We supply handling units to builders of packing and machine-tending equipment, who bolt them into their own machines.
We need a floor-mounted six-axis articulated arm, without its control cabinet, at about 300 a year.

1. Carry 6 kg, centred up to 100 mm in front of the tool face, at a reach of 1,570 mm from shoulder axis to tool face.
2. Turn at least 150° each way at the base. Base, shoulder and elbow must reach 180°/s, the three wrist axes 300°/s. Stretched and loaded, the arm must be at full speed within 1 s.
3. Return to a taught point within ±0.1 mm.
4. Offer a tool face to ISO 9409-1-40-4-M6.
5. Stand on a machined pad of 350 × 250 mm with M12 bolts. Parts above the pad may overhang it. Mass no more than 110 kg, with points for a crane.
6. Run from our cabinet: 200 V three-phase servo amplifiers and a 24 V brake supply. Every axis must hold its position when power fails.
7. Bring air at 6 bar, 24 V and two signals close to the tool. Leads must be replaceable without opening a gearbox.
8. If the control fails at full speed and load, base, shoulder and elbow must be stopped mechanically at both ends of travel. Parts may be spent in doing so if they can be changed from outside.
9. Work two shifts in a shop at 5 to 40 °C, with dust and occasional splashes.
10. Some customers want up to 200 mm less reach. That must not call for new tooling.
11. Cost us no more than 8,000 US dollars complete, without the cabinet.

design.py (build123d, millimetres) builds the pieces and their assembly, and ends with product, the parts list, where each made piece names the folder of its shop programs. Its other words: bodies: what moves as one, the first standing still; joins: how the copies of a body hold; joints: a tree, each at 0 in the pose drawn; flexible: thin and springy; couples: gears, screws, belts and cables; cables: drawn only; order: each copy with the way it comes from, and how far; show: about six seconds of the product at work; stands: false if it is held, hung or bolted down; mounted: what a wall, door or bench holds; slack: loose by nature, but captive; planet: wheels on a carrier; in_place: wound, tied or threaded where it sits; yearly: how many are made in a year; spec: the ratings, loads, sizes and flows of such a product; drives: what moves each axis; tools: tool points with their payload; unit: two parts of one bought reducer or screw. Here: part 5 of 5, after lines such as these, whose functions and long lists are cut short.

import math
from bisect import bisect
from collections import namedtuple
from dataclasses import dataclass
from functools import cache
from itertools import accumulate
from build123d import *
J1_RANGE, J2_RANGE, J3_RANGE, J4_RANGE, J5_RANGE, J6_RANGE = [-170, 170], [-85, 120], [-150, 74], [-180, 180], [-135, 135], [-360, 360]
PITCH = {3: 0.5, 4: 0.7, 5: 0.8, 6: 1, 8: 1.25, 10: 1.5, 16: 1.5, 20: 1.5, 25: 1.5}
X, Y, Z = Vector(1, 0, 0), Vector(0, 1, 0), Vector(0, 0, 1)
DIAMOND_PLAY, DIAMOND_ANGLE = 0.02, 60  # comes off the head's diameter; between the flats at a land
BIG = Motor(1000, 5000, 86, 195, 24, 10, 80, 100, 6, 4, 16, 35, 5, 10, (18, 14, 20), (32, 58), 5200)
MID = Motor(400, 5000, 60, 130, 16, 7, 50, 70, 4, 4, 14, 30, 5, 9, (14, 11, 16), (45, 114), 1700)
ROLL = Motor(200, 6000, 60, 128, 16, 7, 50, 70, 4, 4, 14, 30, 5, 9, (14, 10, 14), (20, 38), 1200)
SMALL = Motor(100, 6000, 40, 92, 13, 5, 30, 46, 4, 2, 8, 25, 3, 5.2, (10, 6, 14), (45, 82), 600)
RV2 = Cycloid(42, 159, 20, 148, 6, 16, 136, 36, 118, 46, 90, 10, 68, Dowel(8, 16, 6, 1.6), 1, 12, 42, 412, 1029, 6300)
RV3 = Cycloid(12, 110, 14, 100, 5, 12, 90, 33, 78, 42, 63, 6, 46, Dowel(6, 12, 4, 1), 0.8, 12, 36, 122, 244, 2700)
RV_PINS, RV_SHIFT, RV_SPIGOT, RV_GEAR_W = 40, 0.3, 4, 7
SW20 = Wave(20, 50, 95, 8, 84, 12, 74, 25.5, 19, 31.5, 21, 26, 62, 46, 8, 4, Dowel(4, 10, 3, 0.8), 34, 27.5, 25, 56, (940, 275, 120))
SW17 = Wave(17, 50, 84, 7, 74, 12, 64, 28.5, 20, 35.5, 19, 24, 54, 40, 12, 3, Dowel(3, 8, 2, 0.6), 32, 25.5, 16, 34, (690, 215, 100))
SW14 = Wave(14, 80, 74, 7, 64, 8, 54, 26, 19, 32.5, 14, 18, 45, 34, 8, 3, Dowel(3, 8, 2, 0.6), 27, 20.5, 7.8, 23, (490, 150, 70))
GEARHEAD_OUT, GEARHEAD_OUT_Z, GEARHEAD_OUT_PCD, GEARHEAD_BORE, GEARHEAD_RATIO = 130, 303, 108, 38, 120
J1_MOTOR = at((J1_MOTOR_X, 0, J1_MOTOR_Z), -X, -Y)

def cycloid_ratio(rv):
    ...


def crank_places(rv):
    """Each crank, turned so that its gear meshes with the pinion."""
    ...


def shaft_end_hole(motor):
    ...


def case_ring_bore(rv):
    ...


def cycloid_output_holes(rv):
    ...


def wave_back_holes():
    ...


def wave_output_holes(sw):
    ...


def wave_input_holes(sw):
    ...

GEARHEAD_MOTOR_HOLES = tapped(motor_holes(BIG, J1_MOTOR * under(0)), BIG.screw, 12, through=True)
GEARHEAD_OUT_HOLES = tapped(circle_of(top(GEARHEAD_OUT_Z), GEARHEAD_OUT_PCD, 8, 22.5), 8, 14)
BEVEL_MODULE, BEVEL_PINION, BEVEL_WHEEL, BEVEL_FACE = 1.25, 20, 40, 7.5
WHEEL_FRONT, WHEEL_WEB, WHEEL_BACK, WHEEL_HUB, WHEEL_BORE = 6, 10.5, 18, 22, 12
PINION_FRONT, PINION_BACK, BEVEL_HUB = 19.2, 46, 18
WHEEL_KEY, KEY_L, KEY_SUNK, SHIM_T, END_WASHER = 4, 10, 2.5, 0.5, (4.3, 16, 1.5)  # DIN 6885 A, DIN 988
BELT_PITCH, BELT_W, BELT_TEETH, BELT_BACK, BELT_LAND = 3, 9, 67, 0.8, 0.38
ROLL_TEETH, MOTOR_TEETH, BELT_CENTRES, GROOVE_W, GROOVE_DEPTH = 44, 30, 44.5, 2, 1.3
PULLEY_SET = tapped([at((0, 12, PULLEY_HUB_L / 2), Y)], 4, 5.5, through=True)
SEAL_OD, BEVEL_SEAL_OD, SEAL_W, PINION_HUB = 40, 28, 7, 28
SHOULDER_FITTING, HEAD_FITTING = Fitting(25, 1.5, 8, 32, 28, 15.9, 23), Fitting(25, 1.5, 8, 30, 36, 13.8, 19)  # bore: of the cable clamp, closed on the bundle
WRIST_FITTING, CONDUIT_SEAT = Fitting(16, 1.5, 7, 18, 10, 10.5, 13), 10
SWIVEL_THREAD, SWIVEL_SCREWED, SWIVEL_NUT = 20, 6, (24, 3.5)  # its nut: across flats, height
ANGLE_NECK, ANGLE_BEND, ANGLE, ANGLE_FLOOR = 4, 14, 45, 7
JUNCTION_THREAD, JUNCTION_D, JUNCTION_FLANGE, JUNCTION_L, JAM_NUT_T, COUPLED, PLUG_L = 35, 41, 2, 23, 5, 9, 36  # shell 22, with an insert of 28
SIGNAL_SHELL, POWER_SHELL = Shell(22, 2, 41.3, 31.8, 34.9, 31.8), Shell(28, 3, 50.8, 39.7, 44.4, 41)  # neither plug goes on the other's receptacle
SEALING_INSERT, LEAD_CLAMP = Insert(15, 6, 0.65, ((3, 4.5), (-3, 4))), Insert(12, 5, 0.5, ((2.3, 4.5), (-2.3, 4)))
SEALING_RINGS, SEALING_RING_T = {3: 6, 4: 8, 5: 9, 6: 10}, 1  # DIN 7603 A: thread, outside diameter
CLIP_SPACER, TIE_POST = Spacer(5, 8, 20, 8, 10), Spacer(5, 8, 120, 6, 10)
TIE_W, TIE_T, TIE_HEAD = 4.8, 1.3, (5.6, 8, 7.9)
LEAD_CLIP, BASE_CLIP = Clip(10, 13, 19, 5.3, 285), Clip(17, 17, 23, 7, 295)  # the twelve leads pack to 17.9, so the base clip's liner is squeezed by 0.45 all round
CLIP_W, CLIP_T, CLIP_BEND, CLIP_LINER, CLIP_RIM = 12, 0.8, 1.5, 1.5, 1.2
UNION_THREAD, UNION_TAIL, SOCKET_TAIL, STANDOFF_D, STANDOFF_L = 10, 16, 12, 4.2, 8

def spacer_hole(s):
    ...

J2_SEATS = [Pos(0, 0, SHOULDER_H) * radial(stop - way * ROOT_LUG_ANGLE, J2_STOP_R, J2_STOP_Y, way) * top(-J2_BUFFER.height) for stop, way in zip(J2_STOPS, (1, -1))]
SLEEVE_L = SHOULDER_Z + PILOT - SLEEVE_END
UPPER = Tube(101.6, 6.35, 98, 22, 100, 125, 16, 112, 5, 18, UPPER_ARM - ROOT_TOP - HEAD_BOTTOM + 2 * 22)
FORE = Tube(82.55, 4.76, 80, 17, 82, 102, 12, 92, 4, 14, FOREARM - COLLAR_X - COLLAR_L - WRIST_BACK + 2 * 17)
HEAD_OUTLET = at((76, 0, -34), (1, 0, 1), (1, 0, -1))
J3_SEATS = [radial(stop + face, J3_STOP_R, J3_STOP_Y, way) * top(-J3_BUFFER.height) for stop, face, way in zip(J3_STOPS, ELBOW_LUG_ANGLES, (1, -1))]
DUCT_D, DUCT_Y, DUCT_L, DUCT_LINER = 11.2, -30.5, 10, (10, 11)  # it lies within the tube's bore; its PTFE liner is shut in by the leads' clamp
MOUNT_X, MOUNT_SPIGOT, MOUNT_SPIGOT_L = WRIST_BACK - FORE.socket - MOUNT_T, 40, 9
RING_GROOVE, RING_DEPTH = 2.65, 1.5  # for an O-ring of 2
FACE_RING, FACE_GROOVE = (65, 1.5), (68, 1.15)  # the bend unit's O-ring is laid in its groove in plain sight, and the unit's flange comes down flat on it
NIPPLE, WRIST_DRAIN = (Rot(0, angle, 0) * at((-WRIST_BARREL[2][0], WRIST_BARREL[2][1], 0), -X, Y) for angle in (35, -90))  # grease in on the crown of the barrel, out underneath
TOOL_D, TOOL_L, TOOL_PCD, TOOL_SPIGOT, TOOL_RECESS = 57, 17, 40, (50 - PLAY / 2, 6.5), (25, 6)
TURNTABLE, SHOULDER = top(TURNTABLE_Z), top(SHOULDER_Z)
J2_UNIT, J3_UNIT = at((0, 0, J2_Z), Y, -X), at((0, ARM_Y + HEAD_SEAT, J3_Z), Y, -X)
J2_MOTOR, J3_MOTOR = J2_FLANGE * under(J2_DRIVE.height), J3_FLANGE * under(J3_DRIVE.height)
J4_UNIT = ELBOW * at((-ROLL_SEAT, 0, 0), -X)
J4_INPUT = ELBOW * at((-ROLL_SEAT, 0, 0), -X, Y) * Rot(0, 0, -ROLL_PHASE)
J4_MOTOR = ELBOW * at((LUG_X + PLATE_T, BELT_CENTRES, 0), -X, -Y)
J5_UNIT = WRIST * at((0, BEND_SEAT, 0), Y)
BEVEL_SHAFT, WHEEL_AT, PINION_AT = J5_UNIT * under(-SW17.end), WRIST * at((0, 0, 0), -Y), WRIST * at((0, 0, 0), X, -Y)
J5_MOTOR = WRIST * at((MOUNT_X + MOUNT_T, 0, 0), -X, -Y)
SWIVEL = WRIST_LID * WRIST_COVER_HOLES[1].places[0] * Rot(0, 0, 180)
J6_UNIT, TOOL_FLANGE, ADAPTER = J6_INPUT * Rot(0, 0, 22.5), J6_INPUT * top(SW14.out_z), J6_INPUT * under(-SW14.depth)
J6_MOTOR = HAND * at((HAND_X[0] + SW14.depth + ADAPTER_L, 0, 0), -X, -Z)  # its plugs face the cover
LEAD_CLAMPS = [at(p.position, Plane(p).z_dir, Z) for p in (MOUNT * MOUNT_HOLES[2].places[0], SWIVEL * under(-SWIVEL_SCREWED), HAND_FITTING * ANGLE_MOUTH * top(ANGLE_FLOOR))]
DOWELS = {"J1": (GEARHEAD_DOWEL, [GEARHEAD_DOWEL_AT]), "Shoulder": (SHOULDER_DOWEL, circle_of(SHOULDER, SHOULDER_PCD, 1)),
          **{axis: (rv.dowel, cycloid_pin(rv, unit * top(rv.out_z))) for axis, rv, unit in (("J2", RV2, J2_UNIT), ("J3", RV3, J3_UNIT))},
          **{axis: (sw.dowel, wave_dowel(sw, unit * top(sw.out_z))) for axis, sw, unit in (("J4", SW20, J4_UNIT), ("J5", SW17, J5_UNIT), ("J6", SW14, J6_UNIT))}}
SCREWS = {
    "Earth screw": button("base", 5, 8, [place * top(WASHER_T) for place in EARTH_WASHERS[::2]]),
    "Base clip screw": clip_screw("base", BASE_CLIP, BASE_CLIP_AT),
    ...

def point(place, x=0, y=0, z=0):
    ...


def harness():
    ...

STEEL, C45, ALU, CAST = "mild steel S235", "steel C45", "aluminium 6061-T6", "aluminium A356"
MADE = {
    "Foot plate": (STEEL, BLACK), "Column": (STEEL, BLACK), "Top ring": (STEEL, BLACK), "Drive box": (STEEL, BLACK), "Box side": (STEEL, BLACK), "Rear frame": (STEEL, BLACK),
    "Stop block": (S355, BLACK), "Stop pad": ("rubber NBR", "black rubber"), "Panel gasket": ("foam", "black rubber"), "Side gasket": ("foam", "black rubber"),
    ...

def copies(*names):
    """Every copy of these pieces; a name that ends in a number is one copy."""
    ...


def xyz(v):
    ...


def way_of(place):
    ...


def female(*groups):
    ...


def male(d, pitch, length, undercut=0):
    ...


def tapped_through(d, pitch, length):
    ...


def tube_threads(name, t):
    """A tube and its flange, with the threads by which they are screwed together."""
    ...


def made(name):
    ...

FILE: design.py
def bought(name, finish, grams, threads=None, material="steel"):
    return {"bought": name, "finish": finish, "material": material, "grams": round(grams), **({"threads": threads} if threads else {})}


def spacer(s, grams):
    pitch = PITCH[s.thread]
    return bought(f"male-female hexagon standoff M{s.thread} x {s.length} + {s.stud}, {s.flats} across flats, brass", "brass", grams, male(s.thread, pitch, s.stud, 1.5 * pitch) + female(spacer_hole(s)), "brass")


def locating_pin(dowel):
    diamond = f"stepped diamond dowel pin, hardened and ground, head {dowel.d - DIAMOND_PLAY:g} with lands of {dowel.land}, shank {dowel.shank} p6, {dowel.length} long"
    return {"bought": diamond, "finish": "steel", "material": "steel"} if dowel.land else {"bought": f"ISO2338 {dowel.d}x{dowel.length}"}


def sealing_ring(thread):
    return {"bought": f"flat sealing ring DIN 7603 {thread} x {SEALING_RINGS[thread]} x {SEALING_RING_T}, copper", "finish": "copper", "material": "copper"}


def receptacle(s, grams):
    return bought(f"box receptacle MS3102, shell {s.size}, {1 + 3 * s.rings * (s.rings + 1)} pins, keyed, contacts size 16, 13 A steady and 22 A at most, 250 V", "#5b6047 paint", grams, material="aluminium")


def p_clip(name, kind, clip, grams):
    sold = f"{kind} {clip.d} mm, band {CLIP_W} wide, rubber-lined steel, M5"
    return {name: bought(sold, "zinc steel", grams[0]), f"{name} liner": bought(sold, "black rubber", grams[1], material="rubber EPDM")}


def conduit_fitting(f, kind, finish, grams):
    return bought(f"conduit fitting M{f.thread}x{f.pitch} for conduit {f.conduit}, {kind}", finish, grams, male(f.thread, f.pitch, f.screwed), "PA6")


def servo(axis, motor):
    name = f"AC servo motor {motor.watts} W 200 V, 3000 rpm rated and {motor.top_rpm} at most, frame {motor.frame}, with 24 V brake, absolute encoder and plugs"
    return {f"{axis} motor": bought(name, "#5a5e62 paint", 0.83 * motor.grams),
            f"{axis} motor rotor": bought(name, "steel", 0.17 * motor.grams, female(shaft_end_hole(motor)))}


def cycloid(axis, rv):
    name = f"cycloidal reducer size {rv.size}, {cycloid_ratio(rv):.0f}:1, {rv.rated} N m, with main bearings and output seal"
    return {f"{axis} reducer case": bought(name, "steel", 0.44 * rv.grams), f"{axis} reducer output": bought(name, "steel", 0.485 * rv.grams, female(cycloid_output_holes(rv))),
            f"{axis} reducer crank": bought(name, "steel", 0.025 * rv.grams),
            f"{axis} case O-ring": {"bought": f"ORING {case_ring_bore(rv)}x2"}, f"{axis} output O-ring": {"bought": f"ORING {rv.out - 3}x2"}}


def wave(axis, sw):
    name = f"strain wave reducer, sealed hollow unit size {sw.size}, {sw.ratio}:1, {sw.rated} N m, with crossed roller bearing" + ", piloted and tapped for a motor adapter" * (sw is SW14)
    return {f"{axis} reducer housing": bought(name, "steel", sw.grams[0], female(wave_back_holes()) if sw is SW14 else None),
            f"{axis} reducer output": bought(name, "steel", sw.grams[1], female(wave_output_holes(sw))), f"{axis} reducer input": bought(name, "steel", sw.grams[2], female(wave_input_holes(sw)))}


def hinge(name, on, moves, place, axis, limits=None):
    return {"name": name, "type": "hinge", "on": on, "moves": moves, "at": xyz(place.position), "axis": xyz(axis), **({"range": limits} if limits else {})}


def put(way, travel, *names):
    return {"put": copies(*names), "from": xyz(way), "travel": travel}


def drive_in(*names, beyond=4):
    """Steps that drive these screws home, all of one name together."""
    return [put(way_of(SCREWS[name].places[0]), SCREWS[name].length + beyond, name) for name in names]


def one_by_one(*names):
    """The same for screws that stand round a tube or the column."""
    return [put(way_of(place), SCREWS[name].length + 12, c) for name in names for c, place in zip(copies(name), SCREWS[name].places)]


def buffers(axis, seats):
    return [put(way_of(seat), 10, c) for c, seat in zip(copies(f"{axis} buffer"), seats)] + one_by_one(f"{axis} buffer screw")


def group(name, first, *steps):
    return {"group": name, "steps": [{"put": copies(*first)}, *steps]}


def motor(axis):
    return f"{axis} motor", f"{axis} motor rotor"


def wave_unit(axis):
    return [f"{axis} reducer {part}" for part in ("housing", "output", "input")]


def main_drive(axis, seal, *rings):
    """Reducer, flange, motor and pinion of the shoulder or the elbow, from the motor's side."""
    return [put(-Y, 110, *(f"{axis} reducer {part}" for part in ("case", "output", "crank"))), put(-Y, 20, f"{axis} case O-ring"), put(Y, 20, f"{axis} output O-ring"),
            group(f"{axis} flange", [f"{axis} motor flange"], put(Y, 30, seal)), put(-Y, 40, f"@{axis} flange"), *drive_in(f"{axis} case screw"),
            group(f"{axis} drive", motor(axis), put(Y, 40, f"{axis} pinion"), put(Y, 5, f"{axis} pinion ring"), *drive_in(f"{axis} pinion screw")),
            put(-Y, 110, f"@{axis} drive"), *drive_in(f"{axis} motor screw"), put(-Y, 5, *rings), *drive_in(f"{axis} grease plug")]


GEARHEAD = f"right-angle cycloidal gearbox, hollow, {GEARHEAD_RATIO}:1, 265 N m, with main bearings and seals"
SWIVEL_NAME = f"swivel elbow M{SWIVEL_THREAD}x{PITCH[SWIVEL_THREAD]} for conduit {WRIST_FITTING.conduit}, with a seat for a clamping insert in its stem"
JUNCTION_NAME = "circular connector, shell 22, keyed, 55 crimp contacts size 20, 7.5 A 250 V, earth contact bonded to the shell"
BODIES = {
    "base": ["Foot plate"],
    "shoulder": ["J1 gearhead output", "Turntable", "Base sleeve", "Shoulder housing", "J2 reducer case", "J2 case O-ring", "J2 motor flange", "Shaft seal-1", "J2 motor", "Shoulder fitting-1",
                 "Plug ring-1", "Plug ring-2", "Window plug", "Clip spacer", "Lead clip", "Lead clip liner", "Stop dog", "J1 dowel", "Shoulder dowel", "J2 buffer"],
    "upper arm": ["J2 reducer output", "J2 output O-ring", "Arm root", "Root cover", "Shoulder fitting-2", "Upper tube", "Upper tube flange", "Arm head", "Head fitting", "Sealing insert-1",
                  "J3 reducer case", "J3 case O-ring", "J3 motor flange", "Shaft seal-2", "J3 motor", "Plug ring-3", "Plug ring-4", "Plug ring-5", "J2 dowel", "Root washer", "J3 buffer"],
    "elbow": ["J3 reducer output", "J3 output O-ring", "Elbow housing", "Elbow side cover", "Elbow rear cover", "Elbow receptacle", "Jam nut", "Elbow plug",
              "J4 reducer housing", "Roll belt", "Roll motor plate", "J4 motor", "J3 dowel", "Elbow washer", "Elbow gasket", "Elbow cover washer", "Air union-3"],
    "forearm": ["J4 reducer output", "Forearm collar", "Roll sleeve", "Forearm tube", "Forearm tube flange", "Air saddle", "Air union-2", "Tool socket", "Wrist housing", "Grease nipple",
                "Wrist cover", "Swivel nipple", "Bend motor mount", "Mount O-ring", "Bevel seal", "Duct liner", "Lead grommet-1", "J5 motor", "J5 reducer housing", "J5 O-ring", "Tie post", "Forearm tie", "J4 dowel"],
    "hand": ["J5 reducer output", "Hand housing", "Hand cover", "Hand fitting", "Lead grommet-3", "J6 reducer housing", "Flange motor adapter", "J6 motor", "J5 dowel"],
    "flange": ["J6 reducer output", "Tool flange", "J6 dowel"],
    "J1 rotor": ["J1 motor rotor", "J1 gearhead input"],
    "J2 rotor": ["J2 motor rotor", "J2 pinion", "J2 pinion ring"],
    "J3 rotor": ["J3 motor rotor", "J3 pinion", "J3 pinion ring"],
    **{f"{axis} crank {k}": [f"{axis} reducer crank-{k}"] for axis in ("J2", "J3") for k in (1, 2, 3)},
    "J4 input": ["J4 reducer input", "Roll pulley"],
    "J4 rotor": ["J4 motor rotor", "Motor pulley"],
    "J5 input": ["J5 reducer input", "Bevel shaft", "Bevel wheel", "Wheel shim", "Wheel key", "Wheel washer"],
    "J5 rotor": ["J5 motor rotor", "Bevel pinion", "Pinion shim", "J5 pinion ring"],
    "J6 rotor": ["J6 motor rotor", "Flange coupling", "J6 reducer input"],
    "swivel": ["Swivel elbow", "Lead grommet-2"],
}
CYCLOIDS = (("J2", "upper arm", J2_UNIT, RV2), ("J3", "elbow", J3_UNIT, RV3))

product = {
    "name": "Six-axis articulated arm, 6 kg at 1,570 mm",
    "yearly": 300,
    "pieces": {
        **{name: made(name) for name in MADE}, **tube_threads("Upper tube", UPPER), **tube_threads("Forearm tube", FORE),
        **servo("J1", BIG), **servo("J2", BIG), **servo("J3", MID), **servo("J4", ROLL), **servo("J5", SMALL), **servo("J6", SMALL),
        "J1 gearhead case": bought(GEARHEAD, "#3a3c3e paint", 6200, female(GEARHEAD_MOTOR_HOLES)),
        "J1 gearhead output": bought(GEARHEAD, "steel", 3900, female(GEARHEAD_OUT_HOLES)),
        "J1 gearhead input": bought(GEARHEAD, "steel", 300),
        **cycloid("J2", RV2), **cycloid("J3", RV3), **wave("J4", SW20), **wave("J5", SW17), **wave("J6", SW14),
        "Roll belt": bought(f"timing belt HTD {BELT_TEETH * BELT_PITCH}-3M-{BELT_W}", "black rubber", 5, material="rubber CR"),
        "Motor pulley": bought(f"timing pulley HTD {MOTOR_TEETH}-3M-{BELT_W}, bore {ROLL.shaft} with keyway", "aluminium", 22, female(PULLEY_SET), ALU),
        "Bevel wheel": bought(f"bevel gear, module {BEVEL_MODULE}, {BEVEL_WHEEL} teeth, hardened, bore {WHEEL_BORE} with keyway", "steel", 78),
        "Bevel pinion": bought(f"bevel gear, module {BEVEL_MODULE}, {BEVEL_PINION} teeth, hardened, bore {SMALL.shaft} with keyway, hub ground for a seal", "steel", 50),
        "Wheel key": bought(f"parallel key DIN6885 A {WHEEL_KEY} x {WHEEL_KEY} x {KEY_L}, steel C45", "steel", 1),
        "Wheel shim": {"bought": f"shim ring {WHEEL_BORE} x 18 x {SHIM_T}, steel, DIN 988", "finish": "steel"}, "Pinion shim": {"bought": f"shim ring 4 x {SMALL.shaft} x {SHIM_T}, steel, DIN 988", "finish": "steel"},
        "Wheel washer": bought(f"large washer M4, {END_WASHER[1]} x {END_WASHER[2]}", "zinc steel", 2),
        "Bevel seal": bought(f"radial shaft seal {BEVEL_HUB}x{BEVEL_SEAL_OD}x{SEAL_W} FKM", "black rubber", 4, material="rubber FKM"),
        "Duct liner": bought(f"PTFE tube {DUCT_LINER[1]} x {DUCT_LINER[0]}, cut to length", "white plastic", 1, material="PTFE"),
        "Mount O-ring": {"bought": f"ORING {MOUNT_SPIGOT - 2 * RING_DEPTH:g}x2"}, "J5 O-ring": {"bought": f"ORING {FACE_RING[0]}x{FACE_RING[1]}"},
        "Root washer": bought("small washer ISO 7092 M10, 300 HV", "zinc steel", 2), "Elbow washer": {"bought": "ISO7089 M6"},
        **{f"{name} dowel": locating_pin(dowel) for name, (dowel, _) in DOWELS.items()},
        "Shaft seal": bought(f"radial shaft seal {PINION_HUB}x{SEAL_OD}x{SEAL_W} FKM", "black rubber", 8, material="rubber FKM"),
        "Shoulder fitting": conduit_fitting(SHOULDER_FITTING, "swivelling, with cable clamp", "dark grey plastic", 22),
        "Head fitting": conduit_fitting(HEAD_FITTING, "swivelling, with cable clamp", "dark grey plastic", 22),
        "Hand fitting": conduit_fitting(WRIST_FITTING, f"angled {ANGLE} degrees, turns to any direction, with a seat for a clamping insert", "grey plastic", 6),
        "Elbow receptacle": bought(f"{JUNCTION_NAME}: jam-nut receptacle with cable clamp", "#4a4d50 paint", 70, male(JUNCTION_THREAD, 1.5, -JUNCTION_L), "aluminium"),
        "Elbow plug": bought(f"{JUNCTION_NAME}: plug with conduit adapter", "#4a4d50 paint", 60, tapped_through(JUNCTION_THREAD, 1.5, COUPLED), "aluminium"),
        "Jam nut": bought(f"lock nut M{JUNCTION_THREAD}x1.5", "nickel", 20, tapped_through(JUNCTION_THREAD, 1.5, JAM_NUT_T), "brass"),
        "Swivel nipple": bought(SWIVEL_NAME, "nickel", 16, male(SWIVEL_THREAD, PITCH[SWIVEL_THREAD], SWIVEL_SCREWED), "brass"),
        "Swivel elbow": bought(SWIVEL_NAME, "nickel", 45, material="brass"),
        "Receptacle": receptacle(POWER_SHELL, 75), "Signal receptacle": receptacle(SIGNAL_SHELL, 45),
        "Air union": bought("push-in bulkhead union M10x1 for tube 4", "nickel", 9, male(UNION_THREAD, 1, UNION_TAIL), "brass"),
        "Tool socket": bought("panel socket M8, 4 pins, keyed, 30 V 3 A, with potted lead", "nickel", 9, male(UNION_THREAD, 0.75, SOCKET_TAIL), "brass"),
        "Grease nipple": bought("grease nipple DIN 71412 A M6", "brass", 3, male(6, 1, 5.5), "brass"),
        "Earth terminal": bought("ring terminal M5, 2.5 mm2", "tin", 1, material="copper"), "Shield terminal": {"bought": "ring terminal M3, 1.5 mm2", "finish": "tin", "material": "copper"},
        "Earth washer": {"bought": "toothed lock washer DIN 6798 A M5", "finish": "zinc steel"},
        "Earth stud": {"bought": "STUD M5x10"}, "Earth nut": {"bought": "ISO4032 M5"}, "Union nut": {"bought": f"ISO4035 M{UNION_THREAD}x1"},
        "Panel washer": {"bought": "ISO7089 M5"}, "Side washer": {"bought": "ISO7089 M5"}, "Elbow cover washer": {"bought": "ISO7089 M5"},
        "Plug ring": sealing_ring(6), "J2 pinion ring": sealing_ring(shaft_end_hole(BIG).d), "J3 pinion ring": sealing_ring(shaft_end_hole(MID).d), "J5 pinion ring": sealing_ring(shaft_end_hole(SMALL).d),
        "Sealing insert": bought(f"two-hole sealing insert, slit, for hole {SEALING_INSERT.d}", "black rubber", 1, material="rubber NBR"),
        "Lead grommet": bought(f"two-hole sealing and clamping insert, slit, for hole {LEAD_CLAMP.d}", "black rubber", 1, material="rubber NBR"),
        "Tie post": spacer(TIE_POST, 55), "Clip spacer": spacer(CLIP_SPACER, 9),
        "Forearm tie": {"bought": f"nylon tie {TIE_W} wide, closed round post and bundle", "finish": "black plastic", "material": "PA6", "grams": 1, "flexible": True},
        **p_clip("Lead clip", "P-clip", LEAD_CLIP, (5, 1)), **p_clip("Base clip", "long-leg P-clip", BASE_CLIP, (8, 2)),
        "Standoff": {"bought": f"STANDOFF M3x{STANDOFF_L}"},
        **{name: {"bought": f"{s.standard} M{s.d}x{s.length}", "finish": "zinc steel"} for name, s in SCREWS.items()},
    },
    "bodies": {body: copies(*names, *(name for name, s in SCREWS.items() if s.body == body)) for body, names in BODIES.items()},
    "joins": [
        *[[f"{a}-1", f"{b}-1", "weld"] for a, b in (("Column", "Foot plate"), ("Top ring", "Column"), ("Drive box", "Column"), ("Drive box", "Foot plate"), ("Box side", "Column"), ("Box side", "Foot plate"),
                                                    ("Box side", "Drive box"), ("Rear frame", "Drive box"), ("Rear frame", "Box side"), ("Rear frame", "Foot plate"),
                                                    ("Stop block", "Drive box"), ("Stop block", "Column"))],
        *[[c, "Stop post-1", "glue"] for c in copies("Stop pad")],
        *[[c, "Side cover-1", "press"] for c in copies("Standoff")],
        *[[f"{name} dowel-1", f"{link}-1", "press"] for name, link in (("J1", "Turntable"), ("Shoulder", "Turntable"), ("J2", "Arm root"), ("J3", "Elbow housing"),
                                                                       ("J4", "Forearm collar"), ("J5", "Hand housing"), ("J6", "Tool flange"))],
        ["Shaft seal-1", "J2 motor flange-1", "press"], ["Shaft seal-2", "J3 motor flange-1", "press"],  # a seal's rubber case is sold 0.15 to 0.3 over its bore; drawn as it sits
        ["Sealing insert-1", "Arm head-1", "press"], ["Bevel seal-1", "Bend motor mount-1", "press"], ["Earth stud-1", "Rear panel-1", "press"],
        ["Lead grommet-1", "Bend motor mount-1", "press"], ["Lead grommet-2", "Swivel elbow-1", "press"], ["Lead grommet-3", "Hand fitting-1", "press"],
        ["Window plug-1", "Shoulder housing-1", "glue"],  # bedded in liquid gasket as the housing comes down over it
        ["Panel gasket-1", "Rear panel-1", "glue"], ["Side gasket-1", "Side cover-1", "glue"], ["Elbow gasket-1", "Elbow rear cover-1", "glue"],
        ["Forearm tie-1", "Tie post-1", "tie"],
    ],
    "joints": [
        hinge("J1", "base", "shoulder", TURNTABLE, Z, J1_RANGE),
        hinge("J2", "shoulder", "upper arm", J2_UNIT, -Y, J2_RANGE),
        hinge("J3", "upper arm", "elbow", J3_UNIT, -Y, J3_RANGE),
        hinge("J4", "elbow", "forearm", J4_UNIT, -X, J4_RANGE),
        hinge("J5", "forearm", "hand", J5_UNIT, -Y, J5_RANGE),
        hinge("J6", "hand", "flange", J6_UNIT, -X, J6_RANGE),
        hinge("J1 rotor", "base", "J1 rotor", J1_MOTOR, -X),
        hinge("J2 rotor", "shoulder", "J2 rotor", J2_MOTOR, -Y),
        hinge("J3 rotor", "upper arm", "J3 rotor", J3_MOTOR, -Y),
        *[hinge(f"{axis} crank {k + 1}", link, f"{axis} crank {k + 1}", unit * place, -Y) for axis, link, unit, rv in CYCLOIDS for k, place in enumerate(crank_places(rv))],
        hinge("J4 input", "elbow", "J4 input", J4_INPUT, -X),
        hinge("J4 rotor", "elbow", "J4 rotor", J4_MOTOR, -X),
        hinge("J5 input", "forearm", "J5 input", BEVEL_SHAFT, -Y),
        hinge("J5 rotor", "forearm", "J5 rotor", J5_MOTOR, X),
        hinge("J6 rotor", "hand", "J6 rotor", J6_MOTOR, -X),
        {**hinge("swivel", "forearm", "swivel", SWIVEL, -Y), "slack": True},
    ],
    "couples": [
        {"follows": "J1 rotor", "drive": "J1", "ratio": GEARHEAD_RATIO, "between": ["J1 gearhead input-1", "J1 gearhead output-1"], "unit": True},
        *[{"follows": f"{axis} crank {k}", "drive": axis, "ratio": -RV_PINS, "between": [f"{axis} reducer crank-{k}", f"{axis} reducer output-1"], "unit": True} for axis, *_ in CYCLOIDS for k in (1, 2, 3)],
        *[{"follows": f"{axis} rotor", "drive": axis, "ratio": cycloid_ratio(rv), "between": [f"{axis} pinion-1", f"{axis} reducer crank-1"], "planet": True} for axis, _, _, rv in CYCLOIDS],
        {"follows": "J4 input", "drive": "J4", "ratio": -SW20.ratio, "between": ["J4 reducer input-1", "J4 reducer output-1"], "unit": True},
        {"follows": "J4 rotor", "drive": "J4 input", "between": ["Motor pulley-1", "Roll pulley-1"], "belt": "Roll belt-1"},
        {"follows": "J5 input", "drive": "J5", "ratio": -SW17.ratio, "between": ["J5 reducer input-1", "J5 reducer output-1"], "unit": True},
        {"follows": "J5 rotor", "drive": "J5 input", "ratio": -BEVEL_WHEEL / BEVEL_PINION, "between": ["Bevel pinion-1", "Bevel wheel-1"]},
        {"follows": "J6 rotor", "drive": "J6", "ratio": -SW14.ratio, "between": ["J6 reducer input-1", "J6 reducer output-1"], "unit": True},
    ],
    # No more than motor torque times ratio times efficiency (0.8 gearhead, 0.85 cycloidal, 0.65 strain wave with its first stage), nor than the reducer bears.
    # Top speeds take the motors to 4000, 4700, 4030, 4890, 5930 and 6000 rpm. With full load at full reach, weight asks 79 % of the shoulder's rated torque and 77 % of the elbow's.
    # The controller ramps all axes together, by pose, so that nothing from the elbow to the load is accelerated by more than 8 m/s2: the stretched arm takes 0.73 s to top speed.
    # With 6 kg centred 100 off the flange, weight and ramp then ask at most 165 of the 187 N m that the roll unit's bearing allows, 561 of J2's 900, 182 of J3's 244 and 25 of J5's 34.
    # It also keeps arm and hand off the floor and the pedestal. Beyond J3 = 65 it lets J2, J4 and J5 go only as far as the hand, its flange and its conduit clear the upper arm and the shoulder's conduit.
    "drives": [{"joint": axis, "by": copies(*motor(axis)), "rated": rated, "peak": peak, "speed": speed, "brake": True}
               for axis, rated, peak, speed in (("J1", 265, 662, 200), ("J2", 380, 900, 200), ("J3", 122, 244, 200), ("J4", 25, 56, 400), ("J5", 16, 34, 356), ("J6", 7.8, 23, 450))],
    "tools": [{"on": "Tool flange-1", "at": xyz(point(TOOL_FLANGE, z=TOOL_L)), "payload_kg": 6}],
    # The cabinet, which is left out, holds the amplifiers with their overload trips, the brake supply and the stop circuit that cuts both. Rails at the power receptacle (first two) and the smaller signal one:
    #   200 V three-phase from one amplifier an axis, rated / peak: J1, J2 5.7 / 17 A on 1.5 mm2; J3 2.6 / 8 A, J4 1.5 / 4.5 A, J5, J6 1.1 / 3.3 A on 0.5 mm2, all ETFE cores
    #   24 V 2.5 A for the brakes, one output an axis (J1, J2 0.5 A, the others 0.3 A), a pair in each power cable
    #   5 V 1 A and six data pairs, by the ribbon to the encoder board, which adds its fused back-up cell; from there one shielded cable, on a latched plug, to each encoder
    #   shields: the encoder cables' meet on the board's frame plane, which has a braid to the foot and the signal receptacle's last pin; the power cables are shielded too, from each motor's frame
    #   to a braid at the power receptacle. Each shield has a contact of its own in the elbow's connector
    #   24 V 2 A and two signals to the tool socket; air at 6 bar to the saddle; protective earth to the foot and the rear panel, in each power cable to its motor's link, and by the elbow receptacle's shell to its cover
    # The harness is two sets, which part behind the elbow; each is renewed whole. A set comes with its contacts crimped and tested: they are drawn in bare,
    # and clicked into their plugs afterwards. A new roll belt passes over the elbow's receptacle.
    "cables": harness(),
    # The leads are drawn in link by link, before each tie, tube and cover; the order can list only their ties
    "order": [
        {"put": copies("Foot plate")}, put(Z, 30, "Column"), put(X, 130, "Drive box"), put(Y, 20, "Box side"), put(X, 20, "Rear frame"), put(X, 20, "Stop block"), put(Z, 20, "Top ring"),
        group("stop post", ["Stop post"], put(-Y, 10, "Stop pad-1"), put(Y, 10, "Stop pad-2")), put(X, 30, "@stop post"), *drive_in("Stop screw"),
        {"put": copies("Base clip", "Base clip liner"), "path": [[0, 0, 10], [0, 40, 0], [0, 0, 270]]}, *drive_in("Base clip screw"),
        *[{"put": copies(name), "path": [[0, 0, 30], [120, 0, 0]]}
          for name in ("Earth terminal-1", "Earth terminal-2", "Earth washer-1", "Earth screw-1", "Earth terminal-4", "Earth terminal-5", "Earth washer-3", "Earth screw-2")],
        {"put": copies("J1 gearhead case", "J1 gearhead output", "J1 gearhead input"), "path": [[0, 0, 27], [-49, 0, 0], [0, 0, 140]]}, *drive_in("Gearhead screw"),
        put(X, 120, *motor("J1")), *drive_in("J1 motor screw"),
        group("panel", ["Rear panel"], put(X, 20, "Receptacle", "Signal receptacle"), *drive_in("Receptacle screw"), put(X, 20, "Air union-1"), put(-X, 20, "Union nut"), put(X, 12, "Earth stud"),
              put(-X, 10, "Earth washer-2"), put(-X, 10, "Earth terminal-3"), put(-X, 10, "Earth nut"), put(-X, 20, "Panel gasket"), put(-X, 5, "Panel washer")),
        put(X, 140, "@panel"), *drive_in("Panel screw"), put(X, 130, "Motor hood"), *drive_in("Hood screw"),
        group("side cover", ["Side cover"], put(-Y, 12, "Standoff"), put(Y, 10, "Encoder board"), put(Y, 10, "Shield terminal"), *drive_in("Board screw"), put(Y, 15, "Side gasket"), put(Y, 5, "Side washer")),
        put(-Y, 30, "@side cover"), *drive_in("Side cover screw"),
        group("turntable", ["Turntable"], put(-Z, 15, "J1 dowel")),
        put(Z, 20, "@turntable"), *drive_in("Turntable screw"), put(Z, 12, "Shoulder dowel"), put(Z, SLEEVE_L + 10, "Base sleeve"), *drive_in("Base sleeve screw"),
        put(Z, 12, "Clip spacer"), put(Z, 20, "Window plug"), put(Z, 10, "Lead clip", "Lead clip liner"), *drive_in("Clip screw"),

        put(Z, 45, "Shoulder housing"), put(-X, 30, "Stop dog"), *one_by_one("Shoulder screw"), put(Y, 15, "Shoulder fitting-1"), *buffers("J2", J2_SEATS),
        *main_drive("J2", "Shaft seal-1", "Plug ring-1", "Plug ring-2"),
        group("arm root", ["Arm root"], put(-Y, 15, "J2 dowel")), put(Y, 30, "@arm root"), put(Y, 10, "Root washer"), *drive_in("Root screw", beyond=80), put(Y, 8, "Plug ring-5"), *drive_in("J2 drain plug"),
        group("upper tube", ["Upper tube"], put(-Z, 45, "Upper tube flange-1"), put(Z, 45, "Upper tube flange-2")), put(Z, 30, "@upper tube"), *one_by_one("Root flange screw", "Root cross screw"),
        put(Z, 30, "Arm head"), *one_by_one("Head flange screw", "Head cross screw"), put(way_of(HEAD_OUTLET), 15, "Head fitting"), put(Z, 15, "Sealing insert-1"),
        *buffers("J3", J3_SEATS), *main_drive("J3", "Shaft seal-2", "Plug ring-3", "Plug ring-4"),
        group("elbow housing", ["Elbow housing"], put(-Y, 15, "J3 dowel")), put(Y, 30, "@elbow housing"), put(Y, 10, "Elbow washer"), *drive_in("Elbow screw", "Elbow pad screw", "J3 drain plug"),
        group("roll unit", wave_unit("J4"), put(X, 10, "Roll pulley"), *drive_in("Roll pulley screw")), put(-X, 70, "@roll unit"), *drive_in("J4 unit screw"),
        group("roll motor", motor("J4"), put(-X, 35, "Roll motor plate"), *drive_in("J4 motor screw"), put(-X, 30, "Motor pulley"), *drive_in("Pulley set screw")),
        put(X, 90, "@roll motor"), {"put": copies("Roll belt"), "in_place": "wound"}, *drive_in("Motor plate screw"),  # the endless belt is slipped over the pulleys while the plate is loose
        group("collar", ["Forearm collar"], put(X, 15, "J4 dowel")), put(-X, 15, "@collar"), *drive_in("Collar screw"), put(-X, 100, "Roll sleeve"), *drive_in("Roll sleeve screw"),
        group("forearm tube", ["Forearm tube"], put(X, 35, "Forearm tube flange-1"), put(-X, 35, "Forearm tube flange-2"), put(Z, 15, "Air saddle"), *drive_in("Saddle screw"),
              put(Z, 20, "Air union-2", "Tool socket")),
        put(-X, 30, "@forearm tube"), *one_by_one("Collar flange screw", "Collar cross screw"),
        group("bend unit", wave_unit("J5"), put(-Y, 10, "Bevel shaft"), *drive_in("Bevel shaft screw"), put(-Y, 15, "Wheel shim"), put(X, 6, "Wheel key"),
              put(-Y, 20, "Bevel wheel"), put(-Y, 5, "Wheel washer"), *drive_in("Wheel screw")),
        group("mount", ["Bend motor mount"], put(-X, 10, "Bevel seal"), put(-X, 10, "Mount O-ring")),
        group("bend motor", motor("J5"), put(-X, 30, "@mount"), *drive_in("J5 motor screw"), put(-X, 5, "Pinion shim"), put(-X, 25, "Bevel pinion"), put(-X, 5, "J5 pinion ring"),
              *drive_in("J5 pinion screw")),
        group("wrist", ["Wrist housing"], put(Y, 20, "J5 O-ring"), put(Y, 90, "@bend unit"), *drive_in("J5 unit screw"), put(X, 60, "@bend motor"), *drive_in("Mount screw"), put(way_of(NIPPLE), 10, "Grease nipple"),
              *drive_in("J5 drain plug"), put(X, 45, "Duct liner"), put(X, 15, "Lead grommet-1"), put(X, 10, "Tie post"), {"put": copies("Forearm tie"), "in_place": "tied"}),
        put(-X, 145, "@wrist"), *one_by_one("Wrist flange screw", "Wrist cross screw"),
        group("hand", ["Hand housing"], put(-Y, 10, "J5 dowel"), put(-Y, 12, "Hand fitting"), put(way_of(LEAD_CLAMPS[2]), 15, "Lead grommet-3")), put(Y, 30, "@hand"), *drive_in("Hand screw"),
        group("flange drive", wave_unit("J6"), put(X, 20, "Flange coupling"), *drive_in("Coupling screw"), put(X, 20, "Flange motor adapter"), *drive_in("Adapter screw"),
              put(X, 30, *motor("J6")), *drive_in("J6 motor screw")),
        put(-X, 145, "@flange drive"), *drive_in("J6 unit screw"), group("tool flange", ["Tool flange"], put(X, 10, "J6 dowel")), put(-X, 10, "@tool flange"), *drive_in("Tool flange screw"),
        put(Y, 10, "Hand cover"), *drive_in("Hand cover screw"),
        group("wrist cover", ["Wrist cover"], put(-Y, 12, "Swivel nipple", "Swivel elbow"), put(Y, 15, "Lead grommet-2")), put(-Y, 15, "@wrist cover"), *drive_in("Wrist cover screw"),
        group("elbow cover", ["Elbow rear cover"], put(-X, 25, "Elbow receptacle"), put(X, 20, "Jam nut"), put(X, 20, "Air union-3"), put(-X, 25, "Elbow gasket"), put(-X, 5, "Elbow cover washer")),
        put(X, 105, "@elbow cover"), *drive_in("Elbow rear screw"), put(X, 15, "Elbow plug"),
        put(Y, 10, "Elbow side cover"), *drive_in("Elbow side screw"),
        put(Y, 10, "Root cover"), *drive_in("Root cover screw"), put(Y, 15, "Shoulder fitting-2"),
    ],
    "show": [
        {"move": {"J1": 50, "J2": 38, "J3": 8, "J5": 44, "swivel": 44}, "seconds": 1.3},
        {"move": {"J2": 52, "J3": 6, "J5": 32, "swivel": 32, "J6": 90}, "seconds": 0.7},
        {"move": {"J1": -10, "J2": 5, "J3": -25, "J4": 150, "J5": -50, "swivel": -50, "J6": -120}, "seconds": 1.4},
        {"move": {"J1": -75, "J2": 45, "J3": 15, "J4": 0, "J5": 30, "swivel": 30, "J6": -280}, "seconds": 1.5},
        {"move": {"J1": 0, "J2": 0, "J3": 0, "J5": 0, "swivel": 0, "J6": 0}, "seconds": 1.4},
    ],
    "stands": False,
    "mounted": ["Foot plate-1"],
    "spec": {"grams": 85000, "volts": 200, "watts": 2800, "mates": [["Tool flange-1", f"PCD {TOOL_PCD}"]]},
}
